**Kick-off: floor track with robot arm**

System integrators are asking us for a robot ground rail: a floor-mounted track whose carriage carries a six-axis arm, supplied complete. Each one goes into a single customer's hall, where one robot tends a row of large machines. We plan 60 a year.

What it must do:
- Carry 150 kg including the tool, its centre up to 150 mm ahead of the tool flange. The flange is ISO 9409-1-200-6-M12.
- Travel at least 6.5 m between limit switches at 1.5 m/s, repeating within ±0.1 mm.
- Turn axes 1 to 6 at 100, 95, 95, 150, 150 and 220°/s.
- Bring the wrist centre 3 m out from the arm's upright axis, at any height from 1.0 to 3.2 m above the floor.
- Make one end-to-end run every three minutes, 4,000 hours a year, for ten years.
- Catch a run into either end at full speed.

Where it goes:
- The floor strip is 12.5 m by 1.5 m for everything but the arm. The floor is out of level by up to 15 mm.
- Hall doors limit any bed piece to 6 m.
- Dust and chips fall on the track; guides and drive must live with them.
- The control cabinet is a separate project: 400 V three-phase, standing at one end, with all amplifiers inside.

Integrators hang their own hoses and valves on the arm, and want one signal line from its base to its forearm. With the drives off, a fitter must be able to free any single arm joint.

Works cost should stay under €95,000 a set, and tooling under €60,000 in all. We are a welding and machining shop. Our mill cuts at most 2 m of length in one setting, and there is no money for dies.

## Design

## What the arm asks of the track

I estimate the moving mass with payload at 2.9 t. The worst load on the guides comes with the arm stretched sideways. With the forearm level, the payload's centre is then 4.06 m from axis 1 and brings 150 × 9.81 × 4.06 = 6.0 kNm; with the arm's own weight I estimate 17 kNm. The rails are 940 mm apart, so one side carries 17 / 0.94 + 28.3 / 2 = 32 kN. For strength, I size each guide block and saddle as if it took all of that alone.

## Fitting the travel into the strip

The 6 m limit rules out a one-piece bed, so two 5 m sections are joined on site. Splice plates sit inside the beams, and lugs with dowels and M16 bolts draw the ends together. The middle rails and one rack bridge the joint.

The cables need a drag chain, 260 mm wide. Laid outside the feet it would make the track 1,320 + 260 = 1,580 mm wide, over the strip. It therefore lies in a trough between the beams. The price is a loop that overhangs the rear end by 1.17 m.

## A bed that is milled only where it matters

A cast bed, or one milled all over, would eat the cost aim. The beams are 140 × 140 × 8 mm S235 tube with cross members every 500 mm. Flat bars for the rails are welded on top and those for the racks on props beside them, the section is stress-relieved, and only these seats are milled, from 20 to 16 mm. The step that remains locates rail or rack. Rail seats are 1,650 mm long, so each is finished in one setting, all to one zero.

Feet stand at most 926 mm apart. With 32 kN at mid-span a simply supported beam sags about 0.2 mm. Threaded sleeves let each foot go 10 mm down and 17 mm up.

## Guides under cover

Folded 2 mm sheet closes the rails from above. The carriage has to reach round the covers' outer lips, so six S355 saddles pass under them with 4 mm to spare. Each is flame-cut from thick plate and milled on its seats. The detour puts the load 100 mm outside the rail: 32 kN × 0.1 m = 3.2 kNm of roll, against a static rating of 6.3 kNm for a size 45 roller block; with the 32 kN itself, that counts as 149 of 231 kN. The saddle's 20 mm top plate sees 32 kN × 57 mm / 9,333 mm³ = 195 MPa, where S355 from 140 mm plate, as cut here, yields at 295.

## Driving nearly eight metres

A ball screw loses at once. At 40 mm lead it must turn at 2,250 rpm, and a 63 mm screw 9 m long whirls near 200 rpm. A ground helical rack has no such limit. The 25-tooth pinion moves 333 mm a turn, so 1.5 m/s through a 10:1 planetary gearbox takes 2,700 rpm from a motor good for 3,000.

The limit switches trip 282 mm before the buffers. Stopping in that length takes 2,885 kg × 4.0 m/s² = 11.5 kN; the drive gives 15 kN at peak. For repeatability, push and pull screws set the pinion's mesh. A pump greases the six blocks and a felt gear on the rack.

If the carriage does run on, it brings ½ × 2,885 × 1.5² = 3.2 kJ. The motor's rotor, turning at 2,700 rpm, adds about 0.3 kJ, and a motor still pushing adds 1.1 kJ over the 70 mm stroke. Each end has a 4.8 kJ hydraulic buffer. The mean force of 66 kN bends the rear stop member to about 160 MPa (12.0 kNm on 75 cm³); with 39 MPa of shear from the post's twist that is still within S235. The buffer's peak force governs, though: once its maker gives it, this sum must be redone, and the member may need a thicker wall.

## Why the arm stands on a riser

With the arm straight on the carriage, its shoulder would be 1,220 mm up. A wrist 3 m out and 3.2 m high would then be 3,252 mm from the shoulder, and the arm spans 3,202 mm. A welded riser of 610 mm, with four 150 mm tube legs, brings that distance to 2,921 mm. Its pads and top are faced after welding.

## Sharing the weight between two shoulder motors

With a motor at the elbow, axis 2 would hold the whole arm: about 11.8 kNm, before that motor's own weight. I put both motors at the shoulder instead. One turns the lower arm; the other turns a crank whose link moves the forearm. With the forearm level, axis 2 now holds 435 kg × 9.81 × 0.97 m plus 1.3 kNm for the lower arm, or 5.4 kNm, and at most 6.0 with the lower arm near level. Axis 3 holds about 6.4 kNm. One 185:1 cycloidal reducer of 7,000 Nm serves both, though with little to spare on axis 3. The 72 Nm motor brakes hold 13.3 kNm through it, so I leave out a balancer.

The link is hardest loaded 24° from its dead point: 17.5 kNm peak / (0.42 m × sin 24°) = 102 kN. Through the eye's two 17 mm walls, 50 mm wide, that is a mean of 60 MPa; even three times as much at the bore's edge stays under the iron's yield of 320. A polyurethane bumper stops the link at both ends of its range.

Axis 1 has a hollow 180:1 reducer. Cables rise through its bore and twist over 1.5 m of free length that hangs down into the riser.

## Keeping the wrist light

Each kilogram at the wrist costs axis 3 21 Nm. Three 10 kg motors there would add 0.64 kNm and use up all of its margin. They sit behind the elbow and drive three concentric shafts through the forearm, steadied by rubber-mounted bearings. Bevel gearboxes and two toothed belts lead on to axes 5 and 6. Axis 5 holds 150 × 9.81 × 0.505 = 0.74 kNm, and 0.82 with the wrist's own head; it is rated at 0.90. Axis 4 takes the same with the wrist bent, and has the same rating.

## Processes for sixty a year

Sixty a year pays for patterns but not for dies. Base, column, lower arm, crank and link are sand-cast in ductile iron. Forearm, extension, wrist body and wrist housing are sand-cast in A356 for weight. Flat outer sides have about 1° of draft, and in all but crank and link the large bores are cast 8 mm small, then milled. Gear case, motor plate and wrist cheek are milled from 6061, which needs no pattern. Pins are turned from 42CrMo4, and the tool flange from 7075. Plates are cut, covers folded, and the wrist cap is sintered in PA12. Motors, reducers, bearings, rails, racks and chain are bought.

## Building and servicing it

The bed is spliced and levelled first, then come rails, racks, blocks, saddles and covers. The carriage plate, drive, chain and riser follow, then the arm from base to wrist. Shoulder reducers and motors go in from outside and come out the same way. Their input gears slide onto keyed shafts and are screwed tight on the bench, so no pressing force passes through motor bearings. Pockets on the column, 220 × 76 mm clear of their screw heads, take fork-lift tines.

Integrators get threaded points on the lower arm and forearm. Six guarded buttons on the base's connection box each release one joint's brake.

## Check against the brief

- **Payload and its offset:** not yet shown. Holding torque leaves axes 3, 4 and 5 only 9% each, on estimated masses and without the integrators' hoses and valves; if the true weights use that up, these axes need larger drives.
- **Tool flange:** met, with the screw circle, dowel, 125 mm centring recess and 250 mm rim. A rim of 254 mm, 4 mm over the standard's, would keep off tools that centre on it.
- **Travel and speed:** met, 7.4 m between switches at 1.5 m/s.
- **Repeatability ±0.1 mm:** to be tested.
- **Arm speeds:** met by the gearing, one axis at a time; missed at full stretch by the motors' rating, as lifting there asks 6.4 kNm × 1.66 rad/s = 10.6 kW of axis 3 and 9.0 kW of axis 2, each with a 7.5 kW motor. The maker's short-time curve must cover this with losses, or both motors and their amplifiers must grow. Axis 5 gives up about 1% when axis 4 turns with it at full speed.
- **Wrist at 3 m, 1.0 to 3.2 m high:** met; the farthest point is 2,921 mm from the shoulder, of 3,202.
- **Duty:** missed: with the arm always out sideways the guides wear out early, and no drawn-in pose is yet shown to last. It comes to 5,900 km; with the saddle's roll moment, a block under the full 32 kN counts as 32 + 231 × 3.2 / 6.3 = 149 kN and lasts only some 40 km. The life therefore rests on three blocks a side sharing the load, and on easier poses for most of the time. Shared evenly, 149 / 3 = 50 kN a block still lasts only some 1,700 km, so until the arm is drawn in the controller must let the carriage only creep, and only a short way; how far the arm must come in has to be worked out for the worst block. For 5,900 km a block may count as 116 / 59^0.3 = 34 kN, which is 34 × 32 / 149 = 7.3 kN of load. The riser stands 370 mm ahead of the carriage's middle and bears, with the arm, an estimated 21.6 kN; even with the arm balanced over it, a front block carries about 28.3 / 6 + 21.6 × 0.37 / (2 × 1.68) = 7.1 kN. If no pose leaves enough room, the guides must grow. For the rack drive and the chain, the makers have still to confirm 800,000 runs.
- **End run:** not yet sure for the carriage, as 4.6 of 4.8 kJ rests on an estimated mass, and any more weight may call for larger buffers; missed for the arm until its limit is set. With the arm out sideways the stop puts some 28 kNm on axis 1, whose brake holds 13, so the arm swings on; fast runs need it drawn in to well under 17 × 13 / 28 = 7.9 kNm, as that counts only the buffer's mean force; its peak has to come from the maker. The track's brake alone needs about 370 mm, so after a power failure at the switch the buffer takes the rest.
- **Floor strip:** met, 11.2 × 1.32 m.
- **Longest bed piece:** met, 5 m.
- **Uneven floor:** met, as the feet adjust over 27 mm, for 15.
- **Dust and chips:** guides covered; the rack and chain lie in the open middle, so this is to be tested. If chips pack the teeth, the rack needs a cover, which isn't in the model.
- **Cabinet:** met; its cables plug in at the front end of the trough.
- **Signal line:** met, ending at the forearm's tail. The second socket on the base has no line behind it.
- **Freeing a joint:** met while the cabinet supplies 24 V. With no balancer, the arm must be propped first. A brake held open would let an unpropped arm fall, so a timer on the brake board lets the buttons open the brakes of axes 2 to 5 only in short pulses, and the arm sinks in small steps; their length has to be tested.
- **Works cost and tooling:** not costed, which must be done before release. Tube, local milling and sand patterns serve both.

The column worries me most. Its two shoulder reducer seats are thick and may hold pores just where the reducers' threads go, so the first casting must be cut open. Cut edges of the large plates and covers are broken by hand in the works.

The model below has neither an arm's limit for runs nor larger guides or shoulder motors. To do next:

1. Test the length of the brake board's pulses; this holds up release.
2. Work out the block loads and the buffer's peak, then give the cabinet project the arm's limit or choose larger guides; this holds up release.
3. Get the shoulder motors' curves, and the makers' word on 800,000 runs of the rack drive and chain; this holds up release.
4. Add up the masses from the model, ask the integrators what their hoses and valves weigh, and cost the set and its tooling; release waits for these too.

design.py (build123d, millimetres) builds the pieces and their assembly, and ends with product, the parts list, where each made piece names the folder of its shop programs. Part 1 of 5:

FILE: design.py
"""Robot ground rail: a welded two-section bed with a rack-driven carriage, a riser and a six-axis parallelogram arm."""

import functools
import math
from bisect import bisect
from collections import namedtuple
from itertools import accumulate

from build123d import *


# ---- Bed
SECTION = 5000
BED = 2 * SECTION
BEAM, BEAM_WALL, BEAM_CORNER = 140, 8, 12
BEAM_Y, BEAM_Z = 460, 150
BEAM_OUT, BEAM_IN, BEAM_TOP = BEAM_Y + BEAM / 2, BEAM_Y - BEAM / 2, BEAM_Z + BEAM / 2
JOINT_COLUMNS, JOINT_ROWS, JOINT_Z, SPLICE_T, CORNER_T = (35, 85, 135), (-21, 21), 169, 12, 10
SEAM_PIN, SEAM_PIN_Z = 10, 175
CROSS, CROSS_WALL, CROSS_Z, CROSS_PITCH = 90, 6, 137, 500
CROSS_TOP = CROSS_Z + CROSS / 2
SEAT_BAR, SEAT = 20, 16  # flat bar, milled down to the seat on the welded section
SEAT_TOP, LEDGE_TOP = BEAM_TOP + SEAT, BEAM_TOP + SEAT_BAR
FOOT_FIRST, FOOT_PITCH, FEET, FOOT_Y = 185, 926, 6, 600
FLOOR_PLATE, FOOT_Z, FOOT_PLATE, GUSSET, GUSSET_X, JACK = 15, 25, 25, 10, 55, 87
END_PLATE, END_HALF, END_LOW, END_HIGH = 10, 550, 68, 324
NOTCH = (-55, 305, 168)
END_SCREWS, END_SCREW_Z, STAY_Y, STAY_Z, STAY_T = (35, 105), 189, 440, 284, 12
STOP_MEMBER, STOP_X, STOP_Z, STOP_BAR, STOP_TOP = (100, 80, 10, 15), 60, 132, (80, 100), 282  # tube: width, height, wall, corner; bar: thickness, width
BUFFER_D, BUFFER_BODY, BUFFER_STROKE, BUFFER_L, LOCK_RING = 64, (-150, 20), 70, 110, (76, 10)  # lengths from the striker's face
BUFFER_Y, BUFFER_Z, BUFFER_REACH = (-100, -218), 250, 918  # rear and front; reach from the carriage's middle
STOP_SEAT, STOP_FACE = STOP_Z + STOP_MEMBER[1] / 2, STOP_X + STOP_BAR[0] / 2
SHEET, COVER, COVER_TOP, RIB_T, LONG_BEND = 2, 2500, 322, 4, 4
COVER_FOOT, COVER_IN, COVER_OUT, COVER_LIP = 345, 399, 543, 248
COVER_SCREWS, COVER_SCREW_Y, COVER_RIBS = (-930, -310, 310, 930), 362, (-1225, -612, 0, 612, 1225)
CHAIN_Y, CHAIN_W, CHAIN_H, CHAIN_R, CHAIN_BACK_R = 155, 260, 60, 250, 380
CHAIN_LOOP, CHAIN_FIXED, CHAIN_MOVING, CHAIN_EAR = -900, 9900, 220, 146
INLET_X, INLET_L, INLET_SCREWS = 1210, 70, (-100, 100)
TROUGH_FLOOR, TROUGH_HIGH, TROUGH_SCREWS = (-200, 167), 64, (-1000, 0, 1000)
TROUGH_HALF, TROUGH_FOOT, TROUGH_SCREW_Y, CHAIN_ANCHOR_Y = CHAIN_W / 2 + 3, 32, 149, 124

# ---- Guides, rack and carriage (size 45 roller rail, long narrow blocks of 86 with M10 at 80 by 60; module 4 helical rack)
RAIL_Y, RAIL_W, RAIL_H, RAIL_PITCH = 470, 45, 38, 105
BLOCK_W, BLOCK_H, BLOCK_L, BLOCK_HOLES = 86, 60, 187, [(x, y) for x in (-40, 40) for y in (-30, 30)]
RAILS, RAIL_HOLES = {"end": 3306, "middle": 3360}, 32
RAIL_CENTRES = [(kind, SECTION + s * sum(RAILS.values()) / 2) for kind, s in (("end", -1), ("middle", 0), ("end", 1))]
MODULE, HELIX, PINION_TEETH, FELT_TEETH = 4, 19.5283, 25, 17
RACK, RACK_SIDE, RACK_PITCH_LINE, RACK_HOLE_PITCH, RACK_HOLE_BACK = 1000, 39, 35, 125, 14
RACK_START, RACKS, RACK_Y, RACK_DOWELS = 125, 9, -282, (33.3, RACK - 33.3)
TOOTH = math.pi * MODULE / math.cos(math.radians(HELIX))
PINION_R, FELT_R = (z * TOOTH / math.tau for z in (PINION_TEETH, FELT_TEETH))
CARRIAGE_X, CARRIAGE_L, CARRIAGE_HALF, CARRIAGE_TOP, CARRIAGE_T = 1020, 1850, 590, 375, 27.5
PLATE_STOCK, EDGE_SEAT = 30, (545, 2.5)  # plates that are faced after welding; where the side blocks' seats begin, and their depth
CARRIAGE_UNDER = CARRIAGE_TOP - CARRIAGE_T
SADDLE_L, SADDLE_PITCH, SADDLE_LOW, SADDLE_WEB, SADDLE_TOP = 140, 840, 200, (224, 244), 316
SIDE_Y, SIDE_T, SIDE_SCREWS = 570, 36, (-50, 0, 50)
BLOCK_TOP = SEAT_TOP + BLOCK_H
TRAVEL = (STOP_FACE + BUFFER_REACH - CARRIAGE_X, BED - STOP_FACE - BUFFER_REACH - CARRIAGE_X)
DRIVE_X, DRIVE_Y, DRIVE_T, DRIVE_PILOT = 320, RACK_Y + PINION_R, 15, 130
DRIVE_SCREWS = [(x, y) for x in (-125, 125) for y in (-130, 140)]
EAR_Y, ADJUST_X, ADJUST_Y, ADJUST_BLOCK, ADJUST_SCREWS, PULL_X = 60, 235, 25, (104, 30, 20), (-38, 38), -12
REDUCER_H, PINION_Z, PINION_W = 84, 236, 40
PINION_FLANGE, PINION_PILOT, PINION_CIRCLE = 100, 40, 63  # ISO 9409-1-63
FELT_X, FELT_Z = 520, 240
SENSOR_X, SENSOR_Y, SENSOR_TIP, SENSOR_DROP, SENSOR_GAP = 1770, (-140, -100, -60), 198, 120, 4
PUMP_AT, SPLITTER_AT, LEAD_WAY, LEAD_WAY_D, DRIVE_WAY = (1360, -110), (1020, -120), (1570, -80), 40, 150
BED_EARTH, CARRIAGE_EARTH = (0, -70), (420, 240)
CHAIN_BRACKET_X, CHAIN_BRACKET_T, CHAIN_SCREW_X = 145, 4, 170

# ---- Riser
RISER_X, RISER_TOP, TOP_PLATE, TOP_T = 1390, 985, 860, 25
LEG, LEG_AT, SPLAY, TIE, TIE_Z, PAD_T = 150, 325, 2.5, 120, 527, 15
LEG_WALL, LEG_CORNER, TIE_WALL, TIE_CORNER, TOP_WAY = 8, 14, 6, 10, 400
PAD_SCREWS, PAD_DOWEL = [(x, y) for x in (-65, 65) for y in (-100, 100)], 100
LEG_TOP, SPREAD = RISER_TOP - TOP_T, math.tan(math.radians(SPLAY))
LEG_TILT = math.atan(SPREAD * math.sqrt(2))
LEG_L = (LEG_TOP - CARRIAGE_TOP - PAD_T) / math.cos(LEG_TILT)
TIES = {"upper": LEG_TOP - TIE / 2, "lower": TIE_Z}

# ---- Arm: axes
DRAFT = 1
SHOULDER_X, SHOULDER_Z, LOWER_ARM, LEAN = 420, 845, 1060, 6
CRANK, LINK_Y, ELBOW_RISE, FOREARM, FLANGE = 420, 60, 205, 2170, 355
ELBOW_RANGE = (-72, 60)  # of axis 3 less axis 2
# base and column
BASE_SIDE, BASE_T, DECK, DECK_T = 820, 30, 245, 35
ANCHORS = [(a * x, b * y) for x, y in ((255, 365), (365, 255)) for a in (-1, 1) for b in (-1, 1)]
DOWELS = [(360, -360), (-360, 360)]
DUCT_X, DUCT_HALF, DUCT_H, HATCH_Y = -650, 170, 160, -405
BOX_HALF, BOX_HIGH, BOX_DEEP, BOX_Z = 260, 97, 100, 66
BOX_POSTS = [(x, y) for x in (-225, 225) for y in (-65, 65)]
BOX_SCREWS, BOX_WAYS = [(x, y) for x in (-135, 135) for y in (-30, 62)], [(x, 15) for x in (-75, 0, 75)]
BOARD_AT, BOARD_HOLES = (150, 0), [(x, y) for x in (-44, 44) for y in (-49, 49)]
BOARD_L, BOARD_W, BOARD_T, BOARD_POST = 100, 110, 1.6, 15
BOARD_INPUT, BRAKE_COLUMNS, BRAKE_ROW, BUTTON_ROW, PLUG_H = (-8, 46), [12 * k - 32 for k in range(6)], -36, 14, 10
BUTTONS, BUTTON_L = [(45 * k - 170, -68) for k in range(6)], 30  # one to each brake
PLUGS, STRIP_SCREWS, STRIP_H = [(225, 25), (225, -25)], [(-95, 15), (75, 15)], 30
TRAY_EARTH, LID_EARTH = (-135, 15), (-175, 15)
COLUMN_Z, COLUMN_FOOT, MOTOR_1, PEDESTAL = 330, 600, (-185, -162), 440
COLUMN_BOLTS, COLUMN_BOLT_R = (-50, -37, -25, -12, 0, 12, 25, 37, 50, 130, 142, 155, 168, 180), 272
CARRIER_1, CARRIER_1_R = 12, 165
COLUMN_DOWEL, COLUMN_EARTH, HARNESS_SCREWS, CLAMP_Z, CLAMP_D, CLAMP_L = (0, COLUMN_BOLT_R), (-110, 110), [(x, 102) for x in (-35, 35)], 72, 64, 20
CHIN = [(0, 70, 330), (100, 72, 328), (330, 300, 324)]  # on the front wall: y, and from where to where up its rake
CHEEK_IN, CHEEK_OUT, CHEEK_FACE, COVER_FACE, CHEEK_WALL = 290, 405, 415, 455, 13
POCKET_X, POCKET_Z, POCKET_W, POCKET_H, POCKET_L, POCKET_SCREWS = (-120, 390), 400, 260, 100, 180, [(x, z) for x in (-45, 45) for z in (-20, 20)]
POCKET_WALL, POCKET_CORNER, HATCH_T = 12, 18, 4
CHEEK_VENTS, CHEEK_WAY, CHEEK_WAY_D = [(176, 495), (560, 540)], (500, 485), 24
SWING_PILOT, SWING_PILOT_L, HOLLOW, INPUT_WAY, SEAT_L, CORED = 420, 7, 130, 64, 8, 8  # SEAT_L: depth of a spigot's seat; CORED: a bore is cast so much smaller
# shoulder reducers
HUB_FACE, HUB_PILOT, HUB_BOLTS, HUB_BOLT_R = 275, 140, 12, 120
CASE_SEAT, CASE_PILOT, CASE_BORE, CASE_BOLTS, CASE_BOLT_R, CASE_FOOT = 370, 353, 400, 16, 186.5, 332
COVER_R, COVER_BOLT_R = 250, 222
CRANK_BEARING, CRANK_BEARING_Y, CRANK_FLOAT, CRANK_BORE = (180, 225, 22), 204, 2, 130
FAR_FACE = CRANK_BEARING_Y + CRANK_BEARING[2]
# lower arm: height, rear, front, near side, far side
LOWER_REAR = -96
LOWER_ROWS = [(-225, LOWER_REAR, 215, -225, 140), (290, LOWER_REAR, 215, -225, 140), (440, LOWER_REAR, 232, -225, 225), (660, LOWER_REAR, 252, -225, 225), (990, LOWER_REAR, 122, -225, 225), (LOWER_ARM, -85, 85, -225, 225)]
LOWER_WALL, FORK_IN, FORK_OUT, FORK_FLOOR = 11, 183, 280, 895
ARM_WAY, ARM_WAY_D, FORK_WAY, FORK_WAY_D, HUB_WALL, PRONG_SEAT = (-110, 90), 50, (0, 115), 70, 35, 236
FRONT_PAD_X, FRONT_PAD = 228, (-60, 85, 120, 245)
DISC_R, DISC_RIM, FAR_HUB_R, FAR_HUB_END = 240, (200, 217), 150, 186  # the discs at the shoulder; the far one's rim, and the hub that carries it
FAR_HUB_WALL, FAR_HUB_NECK, FAR_HUB_LIP = 20, 80, 100  # its wall; its inner radius at the box, and behind the bearing
FITTINGS, SMALL_FITTINGS = [(10, 815), (-45, 730), (120, 755), (65, 675)], [(-20, 315), (80, 305), (165, 270)]
ELBOW_PIN, ELBOW_BEARING, ELBOW_BEARING_Y, ELBOW_HUB, CAP_R, CAP_BOLT_R = 65.02, (65, 100, 23), 250, 178, 86, 70
ELBOW_LANDS, ELBOW_GRIP, ELBOW_SEAL, ELBOW_SHIM = (70, 66), 0.06, (78, 100, 10), (80, 100, 1)  # the forearm's near and far seat for the stepped pin
LINK_PIN, LINK_BEARING, LINK_W, LINK_HALF, EYE_R, EYE_LIP, CIRCLIP = 40, (40, 90, 33), 50, 45, 62, 80, (93.5, 3)
CLEVIS_BOSS, CLEVIS_GAP, CLEVIS_OUT, PIN_HEAD, PIN_DEPTH, PIN_WEB = 26, 29, 55, 56, 34, 16  # the first three from the link's middle
BUMPER_D = 50
# forearm: along, underside, top, half width, fullness
FOREARM_ROWS = [(-110, 30, 305, 102, 3.5), (-40, -25, 300, 104, 3), (50, -25, 297, 102, 2.8), (200, 45, 292, 94, 2.3), (360, 112, 289, 85, 2), (480, 122, 288, 83, 2), (1010, 125, 285, 80, 2)]
REAR_FACE, MID_FACE, WRIST_FACE, MID_BOLT_R, TAIL_Y = -110, 1096, 1670, 132, (-110, LINK_Y + CLEVIS_OUT)
DRESS_PADS, DRESS_HALF, TAIL_PLUG = (355, 572, 790), 62, (-520, 20)
SIDE_BOSS, SIDE_BOSS_Y = (55, 185), -116
SHAFT_BEARING, SHAFT_WAY, CASE_SEAL, HUB_LAND = (55, 80, 13), 72, (60, 72, 8), 144
TUBE_BEARING, ROD_BEARING, TAIL_BEARING = (35, 47, 7), (17, 26, 5), (17, 35, 10)  # between the three shafts, and in the motor plate
TUBE_BEARING_X, ROD_BEARING_X, HONED, HONED_L = -122, -151, 0.4, 45  # they lie at the wheels, in seats that are ground so much wider than the drawn bore
STEADIES = {"Middle": ((35, 46.9, 5), (1640, 780)), "Inner": ((17, 25.9, 4), (1780, 1170, 500))}  # rubber-mounted bearings that keep the long shafts from whirling: size and places
CASE_BACK, CASE_FLOOR, MOTOR_PLATE_T, REAR_COVER_L = -215, 18, 15, 355
REAR_OUTLINE = [(-288, -105), (-288, 73), (-144, 207), (144, 207), (288, 73), (288, -105)]
REAR_SCREWS = [(-288, -70), (-288, 40), (288, -70), (288, 40), (-90, 207), (90, 207)]
SPUR_MODULE, WHEEL_TEETH, SPUR_TEETH, SPUR_W, WHEEL_L, SPUR_BACKLASH = 2, 78, 52, 14, 24, 0.12
WHEEL_PLANE, THRUST, END_FLOAT = -132, {4: (55, 78, 5), 5: (35, 52, 4)}, 0.05  # a needle thrust bearing behind each of two wheels
WHEEL_PLANES = [*accumulate((-WHEEL_L - size[2] - END_FLOAT for size in THRUST.values()), initial=WHEEL_PLANE)]
SPUR_CENTRES = SPUR_MODULE * (WHEEL_TEETH + SPUR_TEETH) / 2
Train = namedtuple("Train", "angle plane d bore key tail front splines")  # the motor's place round the forearm, the gears' face, the shaft, how far it stands out behind its wheel, its front end and the length of the splines there
TRAINS = {
    4: Train(90, WHEEL_PLANES[0], SHAFT_BEARING[0], TUBE_BEARING[1], 8, 4, 1700, 45),
    5: Train(190, WHEEL_PLANES[1], TUBE_BEARING[0], ROD_BEARING[1], 8, 3, 1833, 35),
    6: Train(-10, WHEEL_PLANES[2], ROD_BEARING[0], 0, 5, 11, 1911, 25),
}
SPLINE_MODULE, SPLINE_ANGLE, SPLINE_BACKLASH, BOND = 1, 25, 0.02, 0.02  # BOND: play of a ring that is set with retaining compound
RELIEF_DEEP, RELIEF_FLOOR, RELIEF_R = 2.35, 8, 4  # the hob runs out in this groove
PINION_END = -222
# wrist, from its centre
RING_4, NECK, NECK_NOSE, NECK_BOLT_R = (-500, -420), -410, -190, 80
CHEEK, CHEEK_BACK, CHEEK_FLOOR, CHEEK_R, CHEEK_HALF = -165, -232, 12, 116, 70
NECK_SCREWS = [(x, z) for x in (-375, -320, -265, -210) for z in (-56, 56)]
NECK_DOWELS = [(-347.5, 56), (-237.5, -56)]
BEVEL_X, BEVEL, BEVEL_SINK, TAKE_UP = {5: -336, 6: -248}, 72, (13, 6.5), 3  # a gearbox slides so far each way to tension its belt
BEVEL_SCREWS = [(x, z) for x in (-29, 29) for z in (-23, 23)]
BELT_Y, BELT_W, PULLEY_R = {5: -181, 6: -207}, 21, 34.85  # 8M, 28 teeth
PULLEY_SEAT, BEND_SEAT = (20, 6), (35, 10)  # shaft and key
HOUSING_FACE, HEAD, RING_5_BOLT_R, CARRIER_5_R = -110, 185, 104, 64
RING_6, RING_6_BOLT_R, CARRIER_6_R, FLANGE_BACK = 262, 93, 45, 268
NECK_PILOT, CHEEK_PILOT, CHEEK_PILOT_L, BEVEL_PILOT, HOUSING_PILOT, HEAD_PILOT, HEAD_SEAT = 110, 184, 5, 44, 88, 150, 10
CAP_SCREWS = [(85, 0), (-20, 82), (-20, -82)]
CHEEK_SCREWS = [(x, z) for x in (-348, -150) for z in (-56, 56)]

GRIP, TAIL_GRIP = 0.04, 0.02  # interference of a pressed ring, and of the small tail bearing (N7)
SLIP, PILOT_PLAY, LEAD_IN = 0.02, 0.04, 0.8  # play of a keyed hub that slides on, and of a spigot; chamfer at the mouth of a seat
SLOT_PLAY, SLOT_RUN = 0.04, 1  # of a dowel in its slot: across it, and each way along it
COLUMN_DOWEL_D, CASE_DOWEL_D, NECK_DOWEL_D = 16, 6, 8
COLUMN_DOWEL_DEEP, CASE_DOWEL_DEEP, NECK_DOWEL_DEEP = 20, 13, 14
# Seats over 100 across are fine-bored to H7 in the works; their programs finish them with an end mill

# servo motors: across flats, length, spigot, bolt circle radius, bolt, shaft, its length, key
Motor = namedtuple("Motor", "side length spigot bolt_r bolt shaft reach key")
ARM_MOTOR = Motor(240, 410, 130, 100, 12, 42, 80, 12)
MOTORS = {"swing": ARM_MOTOR, "arm": ARM_MOTOR, "crank": ARM_MOTOR._replace(side=200), "track": Motor(180, 230, 114.3, 100, 12, 35, 70, 10), "wrist": Motor(130, 240, 110, 72.5, 8, 22, 58, 6)}

TERMINAL_AT, TERMINAL_H, SOCKETS_AT, SOCKET_H = 85, 24, {"track": (70, 190), "wrist": (170,)}, 30
INPUT_SCREW, INPUT_THREAD = {"swing": 12, "arm": 12, "crank": 12, "track": 8}, 28  # the tapped centre of a motor's shaft, and its depth
INPUT_WEB = {"swing": 60, "arm": 26, "track": 10}  # what the screw in it clamps of a reducer's input gear

# ISO metric threads: coarse pitch, clearance hole, socket head, counterbore
PITCH = {3: 0.5, 4: 0.7, 5: 0.8, 6: 1, 8: 1.25, 10: 1.5, 12: 1.75, 16: 2, 18: 2.5, 20: 2.5, 24: 3}
CLEAR = {3: 3.4, 4: 4.5, 5: 5.5, 6: 6.6, 8: 9, 10: 11, 12: 13.5, 16: 17.5, 20: 22}
HEAD_D = {3: 5.5, 4: 7, 5: 8.5, 6: 10, 8: 13, 10: 16, 12: 18, 16: 24, 20: 30}
SINK_D = {5: 10, 6: 11, 8: 15, 10: 18, 12: 20, 16: 26, 20: 33}

UP, DOWN, AHEAD, BACK, FAR, NEAR = (0, 0, 1), (0, 0, -1), (1, 0, 0), (-1, 0, 0), (0, 1, 0), (0, -1, 0)
ADD, CUT = Mode.ADD, Mode.SUBTRACT
SLOPE = math.tan(math.radians(DRAFT))


# ======================================================================== features

Hole = namedtuple("Hole", "tag at way d depth through thread pitch sink_d sink ream")
HOLES, _drilling = {}, []


def piece(make):
    """Builds a piece once, and keeps the list of its holes for its screws and its programs."""

    @functools.cache
    @functools.wraps(make)
    def made(*sizes):
        _drilling.append([])
        part = make(*sizes)
        HOLES[id(part)] = _drilling.pop()
        return part

    return made


def holes_of(part, *tags):
    return [h for h in HOLES[id(part)] if not tags or h.tag in tags]


def rod(at, way, d, length):
    return Solid.make_cylinder(d / 2, length, Plane(at, z_dir=way))


def drilled(tag, points, way, d, depth, through=True, thread=0, pitch=0, sink_d=0, sink=0, ream=False, pointed=False):
    """Holes from points on a face that looks along way. A blind thread is drilled 2.5 pitches deeper."""
    way, cuts = Vector(way), []
    for at in map(Vector, points):
        _drilling[-1].append(Hole(tag, at, way, d, depth, through, thread, pitch, sink_d, sink, ream))
        cuts.append(rod(at, -way, d, depth))
        if sink:
            cuts.append(rod(at, -way, sink_d, sink))
        if pointed:
            cuts.append(Solid.make_cone(sink_d / 2, 0, sink_d / 2 / math.tan(math.radians(59)), Plane(at - way * sink, z_dir=-way)))
        if thread and not through:
            cuts.append(rod(at, -way, d - pitch, depth + 2.5 * pitch))
    add(cuts, mode=CUT)


def clearance(tag, points, way, m, depth, sink=0):
    drilled(tag, points, way, CLEAR[m], depth, sink_d=SINK_D[m] if sink else 0, sink=sink)


def tapped(tag, points, way, m, depth, through=False, pitch=0, sink=0):
    drilled(tag, points, way, m, depth, through, m, pitch or PITCH[m], SINK_D[m] if sink else 0, sink)


def on(axis, level, points):
    """Points of a face across that axis, from their other two coordinates."""
    return [{"X": (level, a, b), "Y": (a, level, b), "Z": (a, b, level)}[axis] for a, b in points]


def polar(r, angles, centre=(0, 0)):
    return [(centre[0] + r * math.cos(math.radians(a)), centre[1] + r * math.sin(math.radians(a))) for a in angles]


def ring(r, count, start=0, centre=(0, 0)):
    return polar(r, [start + 360 * k / count for k in range(count)], centre)


def square(half, centre=(0, 0)):
    return [(centre[0] + a, centre[1] + b) for a in (-half, half) for b in (-half, half)]


def block(x0, x1, y0, y1, z0, z1, mode=ADD):
    with Locations(((x0 + x1) / 2, (y0 + y1) / 2, (z0 + z1) / 2)):
        Box(abs(x1 - x0), abs(y1 - y0), abs(z1 - z0), mode=mode)


def outline(corners, radius=0):
    """A flat face through corners (a, b) or (a, b, radius of that corner)."""
    face = Face(Wire.make_polygon([c[:2] for c in corners]))
    for c in corners:
        if r := c[2] if len(c) > 2 else radius:
            face = face.fillet_2d(r, [min(face.vertices(), key=lambda v: math.dist((v.X, v.Y), c[:2]))])
    return face if face.normal_at().Z > 0 else -face


def rectangle(a0, a1, b0, b1, radius=0):
    return outline([(a0, b0), (a1, b0), (a1, b1), (a0, b1)], radius)


def disc(r, centre=(0, 0)):
    return Face(Wire.make_circle(r, Plane((*centre, 0))))


def slot(width, half, centre=(0, 0)):
    """Round-ended, its centres half to each side along the first coordinate."""
    r = width / 2
    edges = [Edge.make_line((-half, -r), (half, -r)), Edge.make_three_point_arc((half, -r), (half + r, 0), (half, r)), Edge.make_line((half, r), (-half, r)), Edge.make_three_point_arc((-half, r), (-half - r, 0), (-half, -r))]
    return Pos(*centre) * Face(Wire(edges))


def dowel_slot(d, at, datum):
    """It points at the pilot or dowel that locates the piece: the dowel in it only clocks, whatever their distance."""
    return Pos(*at) * Rot(0, 0, math.degrees(math.atan2(datum[1] - at[1], datum[0] - at[0]))) * slot(d + SLOT_PLAY, SLOT_RUN)


def hull(circles):
    """The outline stretched round circles (a, b, radius), which are listed counter-clockwise."""
    pairs, edges = list(zip(circles, circles[1:] + circles[:1])), []
    normals = [math.degrees(math.atan2(q[1] - p[1], q[0] - p[0]) - math.acos((p[2] - q[2]) / math.dist(p[:2], q[:2]))) for p, q in pairs]
    for (p, q), before, after in zip(pairs, normals[-1:] + normals, normals):
        edges.append(Edge.make_three_point_arc(*polar(p[2], (before, before + (after - before) % 360 / 2, after), p[:2])))
        edges.append(Edge.make_line(*(polar(c[2], [after], c[:2])[0] for c in (p, q))))
    return Face(Wire(edges))


def laid(axis, level, face):
    return {"X": Plane.YZ.offset(level), "Y": Plane.XZ.offset(-level), "Z": Plane.XY.offset(level)}[axis] * face


def prism(axis, start, end, face, mode=ADD):
    extrude(laid(axis, start, face), abs(end - start), dir=Vector(*(math.copysign(axis == a, end - start) for a in "XYZ")), mode=mode)


def drafted(axis, start, end, face):
    """The face drawn from the parting at start to end, narrowing by the draft."""
    plane = Plane(laid(axis, start, face).center(), z_dir=Vector(*(math.copysign(axis == a, end - start) for a in "XYZ")))
    base = laid(axis, start, face)
    return Solid.extrude_taper(base if base.normal_at().dot(plane.z_dir) > 0 else -base, plane.z_dir * abs(end - start), DRAFT)


def spun(axis, profile, centre=(0, 0)):
    """A profile of (radius, place along the axis[, corner radius]) turned about the axis through centre."""
    plane = Plane(on(axis, 0, [centre])[0], x_dir=UP if axis == "X" else AHEAD, z_dir=[float(axis == a) for a in "XYZ"])
    return plane * Solid.revolve(Plane.XZ * outline(profile), 360, Axis.Z)


def turned(axis, profile, centre=(0, 0), mode=ADD):
    add(spun(axis, profile, centre), mode=mode)


def spigot(bore, tip, root):
    """Profile points of a spigot for that bore, from its chamfered tip to its root."""
    r = (bore - PILOT_PLAY) / 2
    return [(r - 1, tip), (r, tip + math.copysign(1, root - tip)), (r, root)]


def round_bar(axis, d, start, end, centre=(0, 0), mode=ADD):
    prism(axis, start, end, disc(d / 2, centre), mode)


def seat(axis, d, mouth, floor, centre=(0, 0)):
    """A fitted bore with its lead-in."""
    inward = math.copysign(LEAD_IN, floor - mouth)
    turned(axis, [(0, mouth), (d / 2 + LEAD_IN, mouth), (d / 2, mouth + inward), (d / 2, floor), (0, floor)], centre, CUT)


def gauge_seats(points, way):
    """A setting gauge bridges two of these across a joint, and so gives the axis its zero"""
    drilled("gauge", points, way, 8, 7, False, ream=True)
    add([Plane(at, z_dir=way) * spun("Z", [(0, -6), (3.85, -6), (3.85, -7.5), (0.1, -9.75), (0, -9.75)]) for at in points], mode=CUT)  # the drill's point


def box_tube(axis, start, end, w, h, wall, corner):
    prism(axis, start, end, rectangle(-w / 2, w / 2, -h / 2, h / 2, corner) - rectangle(wall - w / 2, w / 2 - wall, wall - h / 2, h / 2 - wall, corner - wall))


def key_rise(width):
    """DIN 6885: how far a key stands above its shaft; the 8 mm one is of the low form."""
    return {5: 2, 6: 2.5, 8: 2}.get(width, 3)


def key_height(width):
    return {8: 5}.get(width, width)


def keyway_top(d, key):
    return d / 2 + key_rise(key) + 0.3


def keyed_bore(d, key, start, end):
    round_bar("Z", d, start, end, mode=CUT)
    block(0, keyway_top(d, key), -key / 2, key / 2, start, end, CUT)


def keyed_shaft(d, key, start, end):
    round_bar("Z", d, start, end)
    prism("X", 0, d / 2 + key_rise(key), rectangle(-key / 2, key / 2, min(start, end) + 2, max(start, end) - 2, key / 2 - 0.1))


Fold = namedtuple("Fold", "t length path")  # thickness, length along x, middle line (y, z[, inner radius])


def folded(fold):
    """A sheet bent along lines parallel to x."""
    points, sides = [Vector(p[:2]) for p in fold.path], []
    ways = [(b - a).normalized() for a, b in zip(points, points[1:])]
    for side in (1, -1):
        row = []
        for k, p in enumerate(points):
            a, b = ways[max(k - 1, 0)], ways[min(k, len(ways) - 1)]
            q = p + Vector(-(a + b).Y, (a + b).X) * (side * fold.t / 2 / (1 + a.dot(b)))
            inner = (*fold.path[k], fold.t)[2]
            row.append((q.X, q.Y, 0 if a is b else inner + fold.t * (a.cross(b).Z * side < 0)))
        sides += row[::side]
    prism("X", -fold.length / 2, fold.length / 2, outline(sides))


def gear_face(teeth, module, backlash, pressure=20, depth_module=None, clear=0):
    """Involute teeth, the first on +x; clear widens tips and roots, for a hub that takes them."""
    pitch, m = teeth * module / 2, depth_module or module
    base, tip, root = pitch * math.cos(math.radians(pressure)), pitch + m + clear, pitch - 1.25 * m + clear
    involute = lambda r: math.tan(t := math.acos(min(base / r, 1))) - t
    half = lambda r: math.pi / 2 / teeth - backlash / 2 / pitch + involute(pitch) - involute(r)
    at = lambda r, a: (r * math.cos(a), r * math.sin(a))
    edges = []
    for k in range(teeth):
        a = math.tau * k / teeth
        edges += [
            Edge.make_three_point_arc(*(at(r, a - half(r)) for r in (root, pitch, tip))),
            Edge.make_line(at(tip, a - half(tip)), at(tip, a + half(tip))),
            Edge.make_three_point_arc(*(at(r, a + half(r)) for r in (tip, pitch, root))),
            Edge.make_line(at(root, a + half(root)), at(root, a + math.tau / teeth - half(root))),
        ]
    return Face(Wire(edges))


def oval(x, low, high, half, fullness):
    """A section of the forearm, its two halves leaning in from the parting at y = 0."""
    middle, tall, edges = (low + high) / 2, (high - low) / 2, []
    lean = 1.5 * SLOPE * half
    for side in (1, -1):
        turns = [k * math.pi / 400 for k in range(401)]
        rise = [abs(math.sin(t)) ** (2 / fullness) if 0 < k < 400 else 0 for k, t in enumerate(turns)]
        fine = [Vector(x, side * half * r, middle + (tall - lean * r) * math.copysign(abs(math.cos(t)) ** (2 / fullness), math.cos(t))) for t, r in zip(turns, rise)]
        run = [0, *accumulate((b - a).length for a, b in zip(fine, fine[1:]))]
        spots = [(bisect(run, s := run[-1] * k / 12) - 1, s) for k in range(1, 12)]
        points = [fine[0], *(fine[i] + (fine[i + 1] - fine[i]) * ((s - run[i]) / (run[i + 1] - run[i])) for i, s in spots), fine[-1]]
        ways = [Vector(0, way * side * half, -lean).normalized() * (run[-1] / 12) for way in (1, -1)]
        edges.append(Edge.make_spline(points, ways, parameters=list(range(13)), scale=False))
    return Wire(edges)


def flowing(rows, count=24):
    """A smooth loft through rows, sampled evenly on curves that never overshoot them."""
    rates = [[(v - u) / (b[0] - a[0]) for u, v in zip(a, b)] for a, b in zip(rows, rows[1:])]
    slopes = [rates[0], *([2 * p * q / (p + q) if p * q > 0 else 0 for p, q in zip(a, b)] for a, b in zip(rates, rates[1:])), rates[-1]]
    sections = []
    for i in range(count):
        x = rows[0][0] + (rows[-1][0] - rows[0][0]) * i / (count - 1)
        k = min(bisect([r[0] for r in rows], x) - 1, len(rows) - 2)
        h = rows[k + 1][0] - rows[k][0]
        t = (x - rows[k][0]) / h
        sections.append(oval(*((1 + 2 * t) * (1 - t) ** 2 * a + t * (1 - t) ** 2 * h * p + t * t * (3 - 2 * t) * b + t * t * (t - 1) * h * q for a, b, p, q in zip(rows[k], rows[k + 1], slopes[k], slopes[k + 1]))))
    return Solid.make_loft(sections)


# ======================================================================== bed

JOINT_HOLES = [(x, z) for x in JOINT_COLUMNS for z in JOINT_ROWS]
COVER_CENTRES = [COVER * (k + 0.5) for k in range(BED // COVER)]
CROSS_X = [CROSS_PITCH * (k + 0.5) for k in range(BED // CROSS_PITCH)]
FLAGS = [(CROSS_X[3], SENSOR_Y[2], 0), (CROSS_X[4], SENSOR_Y[1], 0), (CROSS_X[-1], SENSOR_Y[0], 180)]  # rear limit, home, front limit: place and turn; a limit trips 282 before its buffer
FLAG_X, FLAG_SCREWS = [x for x, _, _ in FLAGS], (-18, 18)
FOOT_X = [SECTION * s + FOOT_FIRST + FOOT_PITCH * k for s in (0, 1) for k in range(FEET)]
LEDGE_SCREWS = [c + x - SECTION / 2 for c in COVER_CENTRES[:2] for x in COVER_SCREWS]
RAIL_SEAT_Y, RACK_SEAT_Y, LEDGE_Y = (-33, 27), (-340, -288), (340, 415)
RAIL_SEAT_L, RACK_SEAT_L = 1650, RACK - 4  # the seats are welded on in lengths that the mill takes
RACK_PROP, RACK_PROP_Y = (12, 60), -322
RACK_HOLE_Y = RACK_Y - RACK_PITCH_LINE + RACK_HOLE_BACK
RAIL_SCREWS = [RAIL_PITCH * (k - (RAIL_HOLES - 1) / 2) for k in range(RAIL_HOLES)]


@piece
def make_beam():
    with BuildPart() as p:
        box_tube("X", -SECTION / 2, SECTION / 2, BEAM, BEAM, BEAM_WALL, BEAM_CORNER)
        clearance("joint", on("Y", -BEAM / 2, [(s * (SECTION / 2 - x), JOINT_Z - BEAM_Z + z) for s in (-1, 1) for x, z in JOINT_HOLES]), NEAR, 10, BEAM_WALL)
        drilled("seam", on("Y", -BEAM / 2, [(s * SECTION / 2, SEAM_PIN_Z - BEAM_Z) for s in (-1, 1)]), NEAR, SEAM_PIN, BEAM_WALL, ream=True)  # half a pin's hole, reamed with the sections joined
    return p.part


@piece
def make_cross_member(flags=False):
    with BuildPart() as p:
        box_tube("Y", -BEAM_IN, BEAM_IN, CROSS, CROSS, CROSS_WALL, 2 * CROSS_WALL)
        tapped("trough", on("Z", CROSS / 2, [(0, CHAIN_Y + s * TROUGH_SCREW_Y) for s in (-1, 1)]), UP, 6, CROSS_WALL, True)
        if flags:
            tapped("flag", on("Z", CROSS / 2, [(x, y) for x in FLAG_SCREWS for y in SENSOR_Y]), UP, 6, CROSS_WALL, True)
            tapped("chain", on("Z", CROSS / 2, [(0, CHAIN_Y + s * CHAIN_ANCHOR_Y) for s in (-1, 1)]), UP, 6, CROSS_WALL, True)
    return p.part


@piece
def make_stop_member():
    _, high, wall, _ = STOP_MEMBER
    with BuildPart() as p:
        box_tube("Y", -BEAM_IN, BEAM_IN, *STOP_MEMBER)
        tapped("earth", on("Z", high / 2, [BED_EARTH]), UP, 6, wall, True)
    return p.part


@piece
def make_stop_post():
    thick, wide = STOP_BAR
    with BuildPart() as p:
        block(-thick / 2, thick / 2, -wide / 2, wide / 2, 0, STOP_TOP - STOP_SEAT)
    return p.part


@piece
def make_rail_seat():
    """It carries half a rail; the step that is left along its inner side is the datum that the rail is clamped against"""
    half, holes = RAIL_SEAT_L / 2, RAIL_HOLES // 2
    with BuildPart() as p:
        block(-half, half, *RAIL_SEAT_Y, 0, SEAT_BAR)
        block(-half, half, -RAIL_W / 2, RAIL_SEAT_Y[1], SEAT, SEAT_BAR, CUT)
        tapped("rail", [(RAIL_PITCH * (k - (holes - 1) / 2), 0, SEAT) for k in range(holes)], UP, 12, SEAT, True)
    return p.part


@piece
def make_rack_seat():
    """It is welded to the near ledge and to two props; the racks' backs bear on its step"""
    half = RACK_SEAT_L / 2
    with BuildPart() as p:
        block(-half, half, *RACK_SEAT_Y, 0, SEAT_BAR)
        block(-half, half, RACK_Y - RACK_PITCH_LINE, RACK_SEAT_Y[1], SEAT, SEAT_BAR, CUT)
        tapped("rack", [(RACK_HOLE_PITCH * (k + 0.5) - RACK / 2, RACK_HOLE_Y, SEAT) for k in range(RACK // RACK_HOLE_PITCH)], UP, 10, SEAT, True)
        drilled("dowel", [((RACK_START + x) % RACK - RACK / 2, RACK_HOLE_Y, SEAT) for x in RACK_DOWELS], UP, 10, SEAT, ream=True)  # in the works these are reamed through the rack once it is set
    return p.part


@piece
def make_rack_prop():  # it stands on a cross member, under the racks
    thick, wide = RACK_PROP
    with BuildPart() as p:
        block(-thick / 2, thick / 2, -wide / 2, wide / 2, 0, BEAM_TOP - CROSS_TOP)
    return p.part


@piece
def make_cover_ledge():
    with BuildPart() as p:
        block(-SECTION / 2, SECTION / 2, *LEDGE_Y, 0, SEAT_BAR)
        tapped("cover", [(x, COVER_SCREW_Y, SEAT_BAR) for x in LEDGE_SCREWS], UP, 6, SEAT_BAR, True)
    return p.part


@piece
def make_foot_plate():
    with BuildPart() as p:
        prism("Z", 0, FOOT_PLATE, rectangle(-72, 72, -48, 70, 5))
        tapped("jack", [(0, 0, FOOT_PLATE)], UP, JACK_M, FOOT_PLATE, True)
    return p.part


@piece
def make_gusset():
    """Drawn in the bed's y and z; it cradles the beam's lower corner."""
    low, under = FOOT_Z + FOOT_PLATE, BEAM_Z - BEAM / 2
    with BuildPart() as p:
        prism("Z", -GUSSET / 2, GUSSET / 2, outline([(-FOOT_Y - 40, low), (-BEAM_OUT - 5, low), (-475, under - 6), (-475, under), (-BEAM_OUT, under, BEAM_CORNER), (-BEAM_OUT, 122), (-BEAM_OUT - 14, 122), (-FOOT_Y - 40, low + 10)]))
    return p.part


@piece
def make_floor_plate():
    with BuildPart() as p:
        prism("Z", 0, FLOOR_PLATE, rectangle(-125, 125, -60, 60, 4))
        tapped("hold", [(0, 0, FLOOR_PLATE)], UP, 12, FLOOR_PLATE, True)
        drilled("anchor", [(x, 0, FLOOR_PLATE) for x in (-95, 95)], UP, 18, FLOOR_PLATE)  # for M16 resin anchors
    return p.part


JACK_M, JACK_HEX, JACK_THREAD, JACK_RUN_OUT = 24, 30, 72, 8
JACK_PROFILE = [(0, 0), (JACK_M / 2 - 2, 0), (JACK_M / 2, 2), (JACK_M / 2, JACK_THREAD), (0, JACK_THREAD)]


@piece
def make_jack_sleeve():
    with BuildPart() as p:
        turned("Z", JACK_PROFILE)
        prism("Z", JACK_THREAD, JACK, outline(ring(JACK_HEX / math.sqrt(3), 6)))
        clearance("hold", [(0, 0, JACK)], UP, 12, JACK)
    return p.part


@piece
def make_splice_plate():  # inside the beams
    with BuildPart() as p:
        prism("Z", 0, SPLICE_T, rectangle(-165, 165, -38, 38, 4))
        tapped("joint", on("Z", SPLICE_T, [(s * x, z) for s in (-1, 1) for x, z in JOINT_HOLES]), UP, 10, SPLICE_T, True)
        drilled("seam", [(0, SEAM_PIN_Z - JOINT_Z, SPLICE_T)], UP, SEAM_PIN, SPLICE_T, ream=True)
    return p.part


LUG_T, LUG_Y, LUG_DROP, LUG_DOWELS = 20, 470, 28, (-26, 26)


@piece
def make_splice_lug():
    with BuildPart() as p:
        prism("Z", 0, LUG_T, outline([(-40, 0), (-40, -52, 12), (40, -52, 12), (40, 0)]))
        clearance("draw", [(0, -LUG_DROP, LUG_T)], UP, 16, LUG_T)
        drilled("dowel", [(y, -LUG_DROP, LUG_T) for y in LUG_DOWELS], UP, 12, LUG_T, ream=True)  # they bring the sections back into line on site
    return p.part


ANGLE = (150, 120, 12, 76)  # legs, wall, height


@piece
def make_end_angle():
    along, across, wall, high = ANGLE
    with BuildPart() as p:
        prism("Z", -high / 2, high / 2, outline([(0, 0), (along, 0), (along, wall), (wall, wall), (wall, across), (0, across)]))
        tapped("joint", on("Y", 0, JOINT_HOLES), NEAR, 10, wall, True)
        tapped("end", on("X", 0, [(y, s * (END_SCREW_Z - JOINT_Z)) for y in END_SCREWS for s in (-1, 1)]), BACK, 10, wall, True)
    return p.part


@piece
def make_corner_plate():
    with BuildPart() as p:
        prism("Z", 0, CORNER_T, rectangle(16, 156, -44, 44, 4))
        clearance("joint", on("Z", CORNER_T, JOINT_HOLES), UP, 10, CORNER_T)
    return p.part


@piece
def make_end_plate():
    """Drawn in the bed's y and z. The notch lets the chain and its cables out."""
    near, far, low = NOTCH
    with BuildPart() as p:
        prism("Z", 0, END_PLATE, outline([(-END_HALF, END_LOW), (END_HALF, END_LOW), (END_HALF, END_HIGH, 14), (far, END_HIGH), (far, low), (near, low), (near, END_HIGH), (-END_HALF, END_HIGH, 14)], 5))
        clearance("angle", on("Z", END_PLATE, [(s * (BEAM_OUT - BEAM_WALL - y), END_SCREW_Z) for s in (-1, 1) for y in END_SCREWS]), UP, 10, END_PLATE)
        clearance("stay", on("Z", END_PLATE, [(s * STAY_Y, STAY_Z) for s in (-1, 1)]), UP, 10, END_PLATE)
    return p.part


@piece
def make_cover_stay():  # it props the end of a guide cover
    with BuildPart() as p:
        prism("Z", 0, STAY_T, rectangle(-30, 30, -16, COVER_TOP - SHEET - STAY_Z, 4))
        tapped("plate", [(0, 0, STAY_T)], UP, 10, STAY_T, True)
    return p.part


COVER_FOLD = Fold(SHEET, COVER - 2, [(COVER_FOOT, LEDGE_TOP + SHEET / 2), (COVER_IN, LEDGE_TOP + SHEET / 2, LONG_BEND), (COVER_IN, COVER_TOP - SHEET / 2, LONG_BEND), (COVER_OUT, COVER_TOP - SHEET / 2, LONG_BEND), (COVER_OUT, COVER_LIP)])
TROUGH_FOLD = Fold(SHEET, COVER - 2, [(TROUGH_HALF + SHEET / 2, TROUGH_HIGH), (TROUGH_HALF + SHEET / 2, 1.5 * SHEET, LONG_BEND), (TROUGH_HALF + TROUGH_FOOT, 1.5 * SHEET)])


@piece
def make_guide_cover():
    with BuildPart() as p:
        folded(COVER_FOLD)
        clearance("foot", [(x, COVER_SCREW_Y, LEDGE_TOP + SHEET) for x in COVER_SCREWS], UP, 6, SHEET)
    return p.part


@piece
def make_cover_rib():
    with BuildPart() as p:
        prism("Z", -RIB_T / 2, RIB_T / 2, outline([(-34, 0), (-6, 0), (0, 6), (0, 70), (-5, 70), (-34, 5)]))
    return p.part


@piece
def make_trough():
    """The floor that the chain lies on."""
    half = TROUGH_FOLD.length / 2
    with BuildPart() as p:
        prism("Z", 0, SHEET, rectangle(-half, half, *TROUGH_FLOOR, 2))
        clearance("wall", [(x, s * TROUGH_SCREW_Y, SHEET) for x in TROUGH_SCREWS for s in (-1, 1)], UP, 6, SHEET)
        clearance("chain", [(TROUGH_SCREWS[-1], s * CHAIN_ANCHOR_Y, SHEET) for s in (-1, 1)], UP, 6, SHEET)
        clearance("inlet", [(INLET_X, y, 0) for y in INLET_SCREWS], DOWN, 6, SHEET)
    return p.part


@piece
def make_trough_wall():
    """It guides the chain's lower run; the upper run is guided by the lower one."""
    with BuildPart() as p:
        folded(TROUGH_FOLD)
        clearance("foot", [(x, TROUGH_SCREW_Y, 2 * SHEET) for x in TROUGH_SCREWS], UP, 6, SHEET)
    return p.part


@piece
def make_inlet():
    """The controller's cables plug in here."""
    with BuildPart() as p:
        prism("X", -INLET_L / 2, INLET_L / 2, rectangle(-CHAIN_W / 2, CHAIN_W / 2, 0, CHAIN_H, 5))
        tapped("trough", [(0, y, 0) for y in INLET_SCREWS], DOWN, 6, 14)
    return p.part


FLAG_ENDS, FLAG_W, FLAG_H = (-100, 300), 25, SENSOR_TIP - SENSOR_GAP - CROSS_TOP


@piece
def make_flag():
    with BuildPart() as p:
        block(*FLAG_ENDS, -FLAG_W / 2, FLAG_W / 2, 0, FLAG_H)
        clearance("foot", [(x, 0, FLAG_H) for x in FLAG_SCREWS], UP, 6, FLAG_H, 6.5)
    return p.part


def rail_section(play=0):
    w, waist = RAIL_W / 2 + play, RAIL_W / 2 - 5 + play
    half = [(w, -play), (w, 10), (waist, 14), (waist, 22), (w, 27), (w, RAIL_H - 3 + play), (w - 3, RAIL_H + play)]
    return outline(half + [(-y, z) for y, z in half[::-1]])


@piece
def make_rail(kind):
    with BuildPart() as p:
        prism("X", -RAILS[kind] / 2, RAILS[kind] / 2, rail_section())
        clearance("seat", [(x, 0, RAIL_H) for x in RAIL_SCREWS], UP, 12, RAIL_H, 17)  # their plastic caps are left undrawn
    return p.part


@piece
def make_guide_block():
    with BuildPart() as p:
        block(-69, 69, -BLOCK_W / 2, BLOCK_W / 2, 9.5, BLOCK_H)
        prism("X", -BLOCK_L / 2, BLOCK_L / 2, rectangle(-41.5, 41.5, 10, BLOCK_H - 2, 4))  # return caps and wipers
        prism("X", -BLOCK_L, BLOCK_L, rail_section(0.04), CUT)
        tapped("saddle", on("Z", BLOCK_H, BLOCK_HOLES), UP, 10, 18)
    return p.part

@piece
def make_rack():
    """Pitch line on y = 0, teeth toward +y, a gap at the middle of each end."""
    flank = math.tan(math.radians(20)) / math.cos(math.radians(HELIX))
    lean, teeth = math.tan(math.radians(HELIX)), round(RACK / TOOTH)
    step, half = RACK / teeth, TOOTH / 4 - 0.06
    crest = [(step * (k + 0.5) + s * (half - y * flank), y) for k in range(teeth) for s, y in ((-1, -1.25 * MODULE), (-1, MODULE), (1, MODULE), (1, -1.25 * MODULE))]
    face = outline([(0.05, -RACK_PITCH_LINE), (0.05, -1.25 * MODULE), *crest, (RACK - 0.05, -1.25 * MODULE), (RACK - 0.05, -RACK_PITCH_LINE)])
    with BuildPart() as p:
        add(Solid.extrude(Pos(-lean * RACK_SIDE / 2, 0, 0) * face, (lean * RACK_SIDE, 0, RACK_SIDE)))
        drilled("seat", [(RACK_HOLE_PITCH * (k + 0.5), RACK_HOLE_Y - RACK_Y, RACK_SIDE) for k in range(RACK // RACK_HOLE_PITCH)], UP, 12, RACK_SIDE, sink_d=18, sink=11)
        drilled("dowel", [(x, RACK_HOLE_Y - RACK_Y, RACK_SIDE) for x in RACK_DOWELS], UP, 10, RACK_SIDE, ream=True)
    return p.part


def helical_teeth(teeth, width, backlash):
    """Centred on z = 0, where a tooth lies on +x."""
    twist = math.degrees(width * math.tan(math.radians(HELIX)) / (teeth * TOOTH / math.tau))
    pressure = math.degrees(math.atan(math.tan(math.radians(20)) / math.cos(math.radians(HELIX))))
    face = Pos(0, 0, -width / 2) * Rot(0, 0, -twist / 2) * gear_face(teeth, TOOTH / math.pi, backlash, pressure, MODULE)
    add(Solid.extrude_linear_with_rotation(face, (0, 0, 0), (0, 0, width), twist))


PINION_HOLES = ring(PINION_CIRCLE / 2, 8)  # the first takes the dowel


@piece
def make_track_pinion():
    """It is screwed and dowelled to the gearbox's flange."""
    top = PINION_W / 2
    with BuildPart() as p:
        helical_teeth(PINION_TEETH, PINION_W, 0.2)
        seat("Z", PINION_PILOT, top, -top)
        clearance("flange", on("Z", -top, PINION_HOLES[1:]), DOWN, 10, PINION_W)
        drilled("dowel", on("Z", top, PINION_HOLES[:1]), UP, 10, PINION_W, ream=True)
    return p.part


@piece
def make_buffer():
    """Its threaded body, its rod and the button; z = 0 is the striker's face."""
    back, front = BUFFER_BODY
    button = front + BUFFER_STROKE
    with BuildPart() as p:
        turned("Z", [(0, back), (BUFFER_D / 2 - 2, back), (BUFFER_D / 2, back + 2), (BUFFER_D / 2, front), (10, front), (10, button), (24, button), (24, BUFFER_L, 3), (0, BUFFER_L)])
    return p.part


@piece
def make_lock_ring():
    d, thick = LOCK_RING
    with BuildPart() as p:
        prism("Z", 0, thick, disc(d / 2) - disc(BUFFER_D / 2) - [disc(2.5, at) for at in ring(d / 2, 4)])
    return p.part


CHAIN_LOW = CROSS_TOP + SHEET + CHAIN_H / 2
CHAIN_END = CARRIAGE_TOP + CHAIN_BRACKET_T + CHAIN_H / 2
CHAIN_FALL = math.acos(1 - (CHAIN_LOW + 2 * CHAIN_R - CHAIN_END) / (2 * CHAIN_BACK_R))
CHAIN_LEVEL = CHAIN_LOOP + 2 * CHAIN_BACK_R * math.sin(CHAIN_FALL)


def chain_bends(out=0.0):
    """Points (x, z) round the loop and down the reverse bend, two to each arc, out from the chain's middle line."""
    top, r, back = CHAIN_LOW + 2 * CHAIN_R, CHAIN_R + out, CHAIN_BACK_R
    loop = [(CHAIN_LOOP - r * math.sin(a), top - CHAIN_R - r * math.cos(a)) for a in (0, math.pi / 2, math.pi)]
    fall = [(CHAIN_LOOP + (back + out) * math.sin(a), top - back + (back + out) * math.cos(a)) for a in (CHAIN_FALL / 2, CHAIN_FALL)]
    level = [(CHAIN_LEVEL - (back - out) * math.sin(a), CHAIN_END + back - (back - out) * math.cos(a)) for a in (CHAIN_FALL / 2, 0)]
    return loop + fall + level


def chain_side(half):
    edges, ends = [], []
    for out in (half, -half):
        bends = chain_bends(out)
        ends.append(((CHAIN_FIXED, bends[0][1]), (CHAIN_MOVING, bends[-1][1])))
        edges += [Edge.make_line(ends[-1][0], bends[0]), *(Edge.make_three_point_arc(*bends[k : k + 3]) for k in (0, 2, 4)), Edge.make_line(bends[-1], ends[-1][1])]
    return Face(Wire(edges + [Edge.make_line(a, b) for a, b in zip(*ends)]))


@piece
def make_chain():
    """A self-guiding drag chain: comb plates on its inner face interlock the two runs, so that the upper one glides on the lower without high walls.
    The single links, the comb plates, the dividers and the clamps that grip the cables are left undrawn"""
    low = CHAIN_END - CHAIN_H / 2
    with BuildPart() as p:
        prism("Y", -CHAIN_W / 2, CHAIN_W / 2, chain_side(CHAIN_H / 2))
        block(CHAIN_SCREW_X - 25, CHAIN_SCREW_X + 25, -CHAIN_EAR - 9, CHAIN_EAR + 9, low, low + 4)
        prism("Y", 12 - CHAIN_W / 2, CHAIN_W / 2 - 12, chain_side(CHAIN_H / 2 - 7), CUT)
        clearance("moving", [(CHAIN_SCREW_X, s * CHAIN_EAR, low + 4) for s in (-1, 1)], UP, 8, 4)
        clearance("fixed", [(CROSS_X[-1], s * CHAIN_ANCHOR_Y, CHAIN_LOW + CHAIN_H / 2) for s in (-1, 1)], UP, 6, CHAIN_H)
    return p.part


# ======================================================================== carriage and riser

SADDLE_X = [CARRIAGE_X + k * SADDLE_PITCH for k in (-1, 0, 1)]
SIDE_H, BLOCK_SIDE = CARRIAGE_UNDER + EDGE_SEAT[1] - SADDLE_WEB[1], RAIL_Y + BLOCK_W / 2
SADDLE_SECTION = [(RAIL_Y - 48, BLOCK_TOP), (BLOCK_SIDE, BLOCK_TOP), (BLOCK_SIDE, SADDLE_WEB[0]), (SIDE_Y - SIDE_T / 2, SADDLE_WEB[0], 3), (SIDE_Y - SIDE_T / 2, SADDLE_LOW), (SIDE_Y + SIDE_T / 2, SADDLE_LOW), (SIDE_Y + SIDE_T / 2, SADDLE_WEB[1]), (BLOCK_SIDE + 25, SADDLE_WEB[1]), (BLOCK_SIDE + 25, SADDLE_TOP), (RAIL_Y - 48, SADDLE_TOP)]
LEGS = ring((LEG_AT + SPREAD * (LEG_TOP - CARRIAGE_TOP - PAD_T)) * math.sqrt(2), 4, 45, (RISER_X, 0))
FELT_Y = RACK_Y + FELT_R
PUMP_SCREWS, SPLITTER_SCREWS, SENSOR_SCREWS = (-88, 88), (-50, 50), (-130, -70)


@piece
def make_saddle():
    """It lies on a guide block, bears on the block's datum side, and passes under the cover's lip."""
    with BuildPart() as p:
        prism("X", -SADDLE_L / 2, SADDLE_L / 2, outline(SADDLE_SECTION))
        clearance("block", [(x, RAIL_Y + y, SADDLE_TOP) for x, y in BLOCK_HOLES], UP, 10, SADDLE_TOP - BLOCK_TOP, 10.5)
        tapped("side", [(x, SIDE_Y, SADDLE_WEB[1]) for x in SIDE_SCREWS], UP, 12, 26)
    return p.part


@piece
def make_side_block():
    with BuildPart() as p:
        block(-SADDLE_L / 2, SADDLE_L / 2, -SIDE_T / 2, SIDE_T / 2, 0, SIDE_H)
        clearance("side", [(x, 0, SIDE_H) for x in SIDE_SCREWS], UP, 12, SIDE_H)
    return p.part


@piece
def make_carriage_plate():
    """Drawn in the bed's x and y."""
    t = CARRIAGE_T
    with BuildPart() as p:
        prism("Z", 0, t, rectangle(CARRIAGE_X - CARRIAGE_L / 2, CARRIAGE_X + CARRIAGE_L / 2, -CARRIAGE_HALF, CARRIAGE_HALF, 10))
        for s in (-1, 1):
            block(CARRIAGE_X - CARRIAGE_L / 2, CARRIAGE_X + CARRIAGE_L / 2, s * EDGE_SEAT[0], s * CARRIAGE_HALF, 0, EDGE_SEAT[1], CUT)  # seats of the side blocks
        round_bar("Z", DRIVE_WAY, 0, t, (DRIVE_X, DRIVE_Y), CUT)
        round_bar("Z", LEAD_WAY_D, 0, t, LEAD_WAY, CUT)  # way for the switches' leads and the grease hose
        clearance("side", [(x + d, s * SIDE_Y, t) for x in SADDLE_X for s in (-1, 1) for d in SIDE_SCREWS], UP, 12, t, 12.5)
        tapped("riser", [(x + a, y + b, t) for x, y in LEGS for a, b in PAD_SCREWS], UP, 16, t, True)
        drilled("dowel", [(x, y + math.copysign(PAD_DOWEL, y), t) for x, y in LEGS], UP, 16, t, ream=True)
        tapped("drive", [(DRIVE_X + x, DRIVE_Y + y, t) for x, y in DRIVE_SCREWS], UP, 12, t, True)
        tapped("adjust", [(DRIVE_X + ADJUST_X + x, DRIVE_Y + ADJUST_Y, t) for x in ADJUST_SCREWS], UP, 10, t, True)
        tapped("chain", [(CHAIN_SCREW_X, CHAIN_Y + s * CHAIN_EAR, t) for s in (-1, 1)], UP, 8, t, True)
        clearance("felt", [(FELT_X, FELT_Y, t)], UP, 10, t, 14)
        tapped("pump", [(PUMP_AT[0] + x, PUMP_AT[1], t) for x in PUMP_SCREWS], UP, 6, t, True)
        tapped("earth", on("Z", t, [CARRIAGE_EARTH]), UP, 6, t, True)
        clearance("under", [(SPLITTER_AT[0], SPLITTER_AT[1] + y, t) for y in SPLITTER_SCREWS] + [(SENSOR_X, y, t) for y in SENSOR_SCREWS], UP, 6, t, 10)
    return p.part


STRIKER_L = CARRIAGE_UNDER - BUFFER_Z + STOP_BAR[1] / 2


@piece
def make_striker():  # it hangs from the carriage plate and carries a buffer
    thick, wide = STOP_BAR
    with BuildPart() as p:
        block(-thick, 0, -wide / 2, wide / 2, -STRIKER_L, 0)
        round_bar("X", BUFFER_D + 1, -thick, 0, (0, BUFFER_Z - CARRIAGE_UNDER), CUT)
    return p.part


REDUCER_SCREWS = ring(92.5, 4, 45)


@piece
def make_drive_plate():
    """Its wide screw holes let it slide toward the rack."""
    with BuildPart() as p:
        prism("Z", 0, DRIVE_T, outline([(-150, -155), (150, -155), (150, EAR_Y), (290, EAR_Y), (290, EAR_Y + 60), (150, EAR_Y + 60), (150, 165), (-150, 165)], 10))
        round_bar("Z", DRIVE_PILOT, 0, DRIVE_T, mode=CUT)
        drilled("carriage", on("Z", DRIVE_T, DRIVE_SCREWS), UP, 14, DRIVE_T)
        drilled("tooling", on("Z", DRIVE_T, [(-125, 0), (125, 0), (0, 140)]), UP, 11, DRIVE_T)  # it is held by these for milling
        clearance("reducer", on("Z", 0, REDUCER_SCREWS), DOWN, 10, DRIVE_T, 10)
        tapped("pull", [(ADJUST_X + PULL_X, EAR_Y, DRIVE_T / 2)], NEAR, 8, 20)
    return p.part


@piece
def make_adjusting_block():
    length, width, high = ADJUST_BLOCK
    with BuildPart() as p:
        block(-length / 2, length / 2, -width / 2, width / 2, 0, high)
        clearance("carriage", [(x, 0, high) for x in ADJUST_SCREWS], UP, 10, high, 11)
        clearance("pull", [(PULL_X, -width / 2, DRIVE_T / 2)], NEAR, 8, width)
        tapped("push", [(-PULL_X, -width / 2, DRIVE_T / 2)], NEAR, 8, width, True)
    return p.part
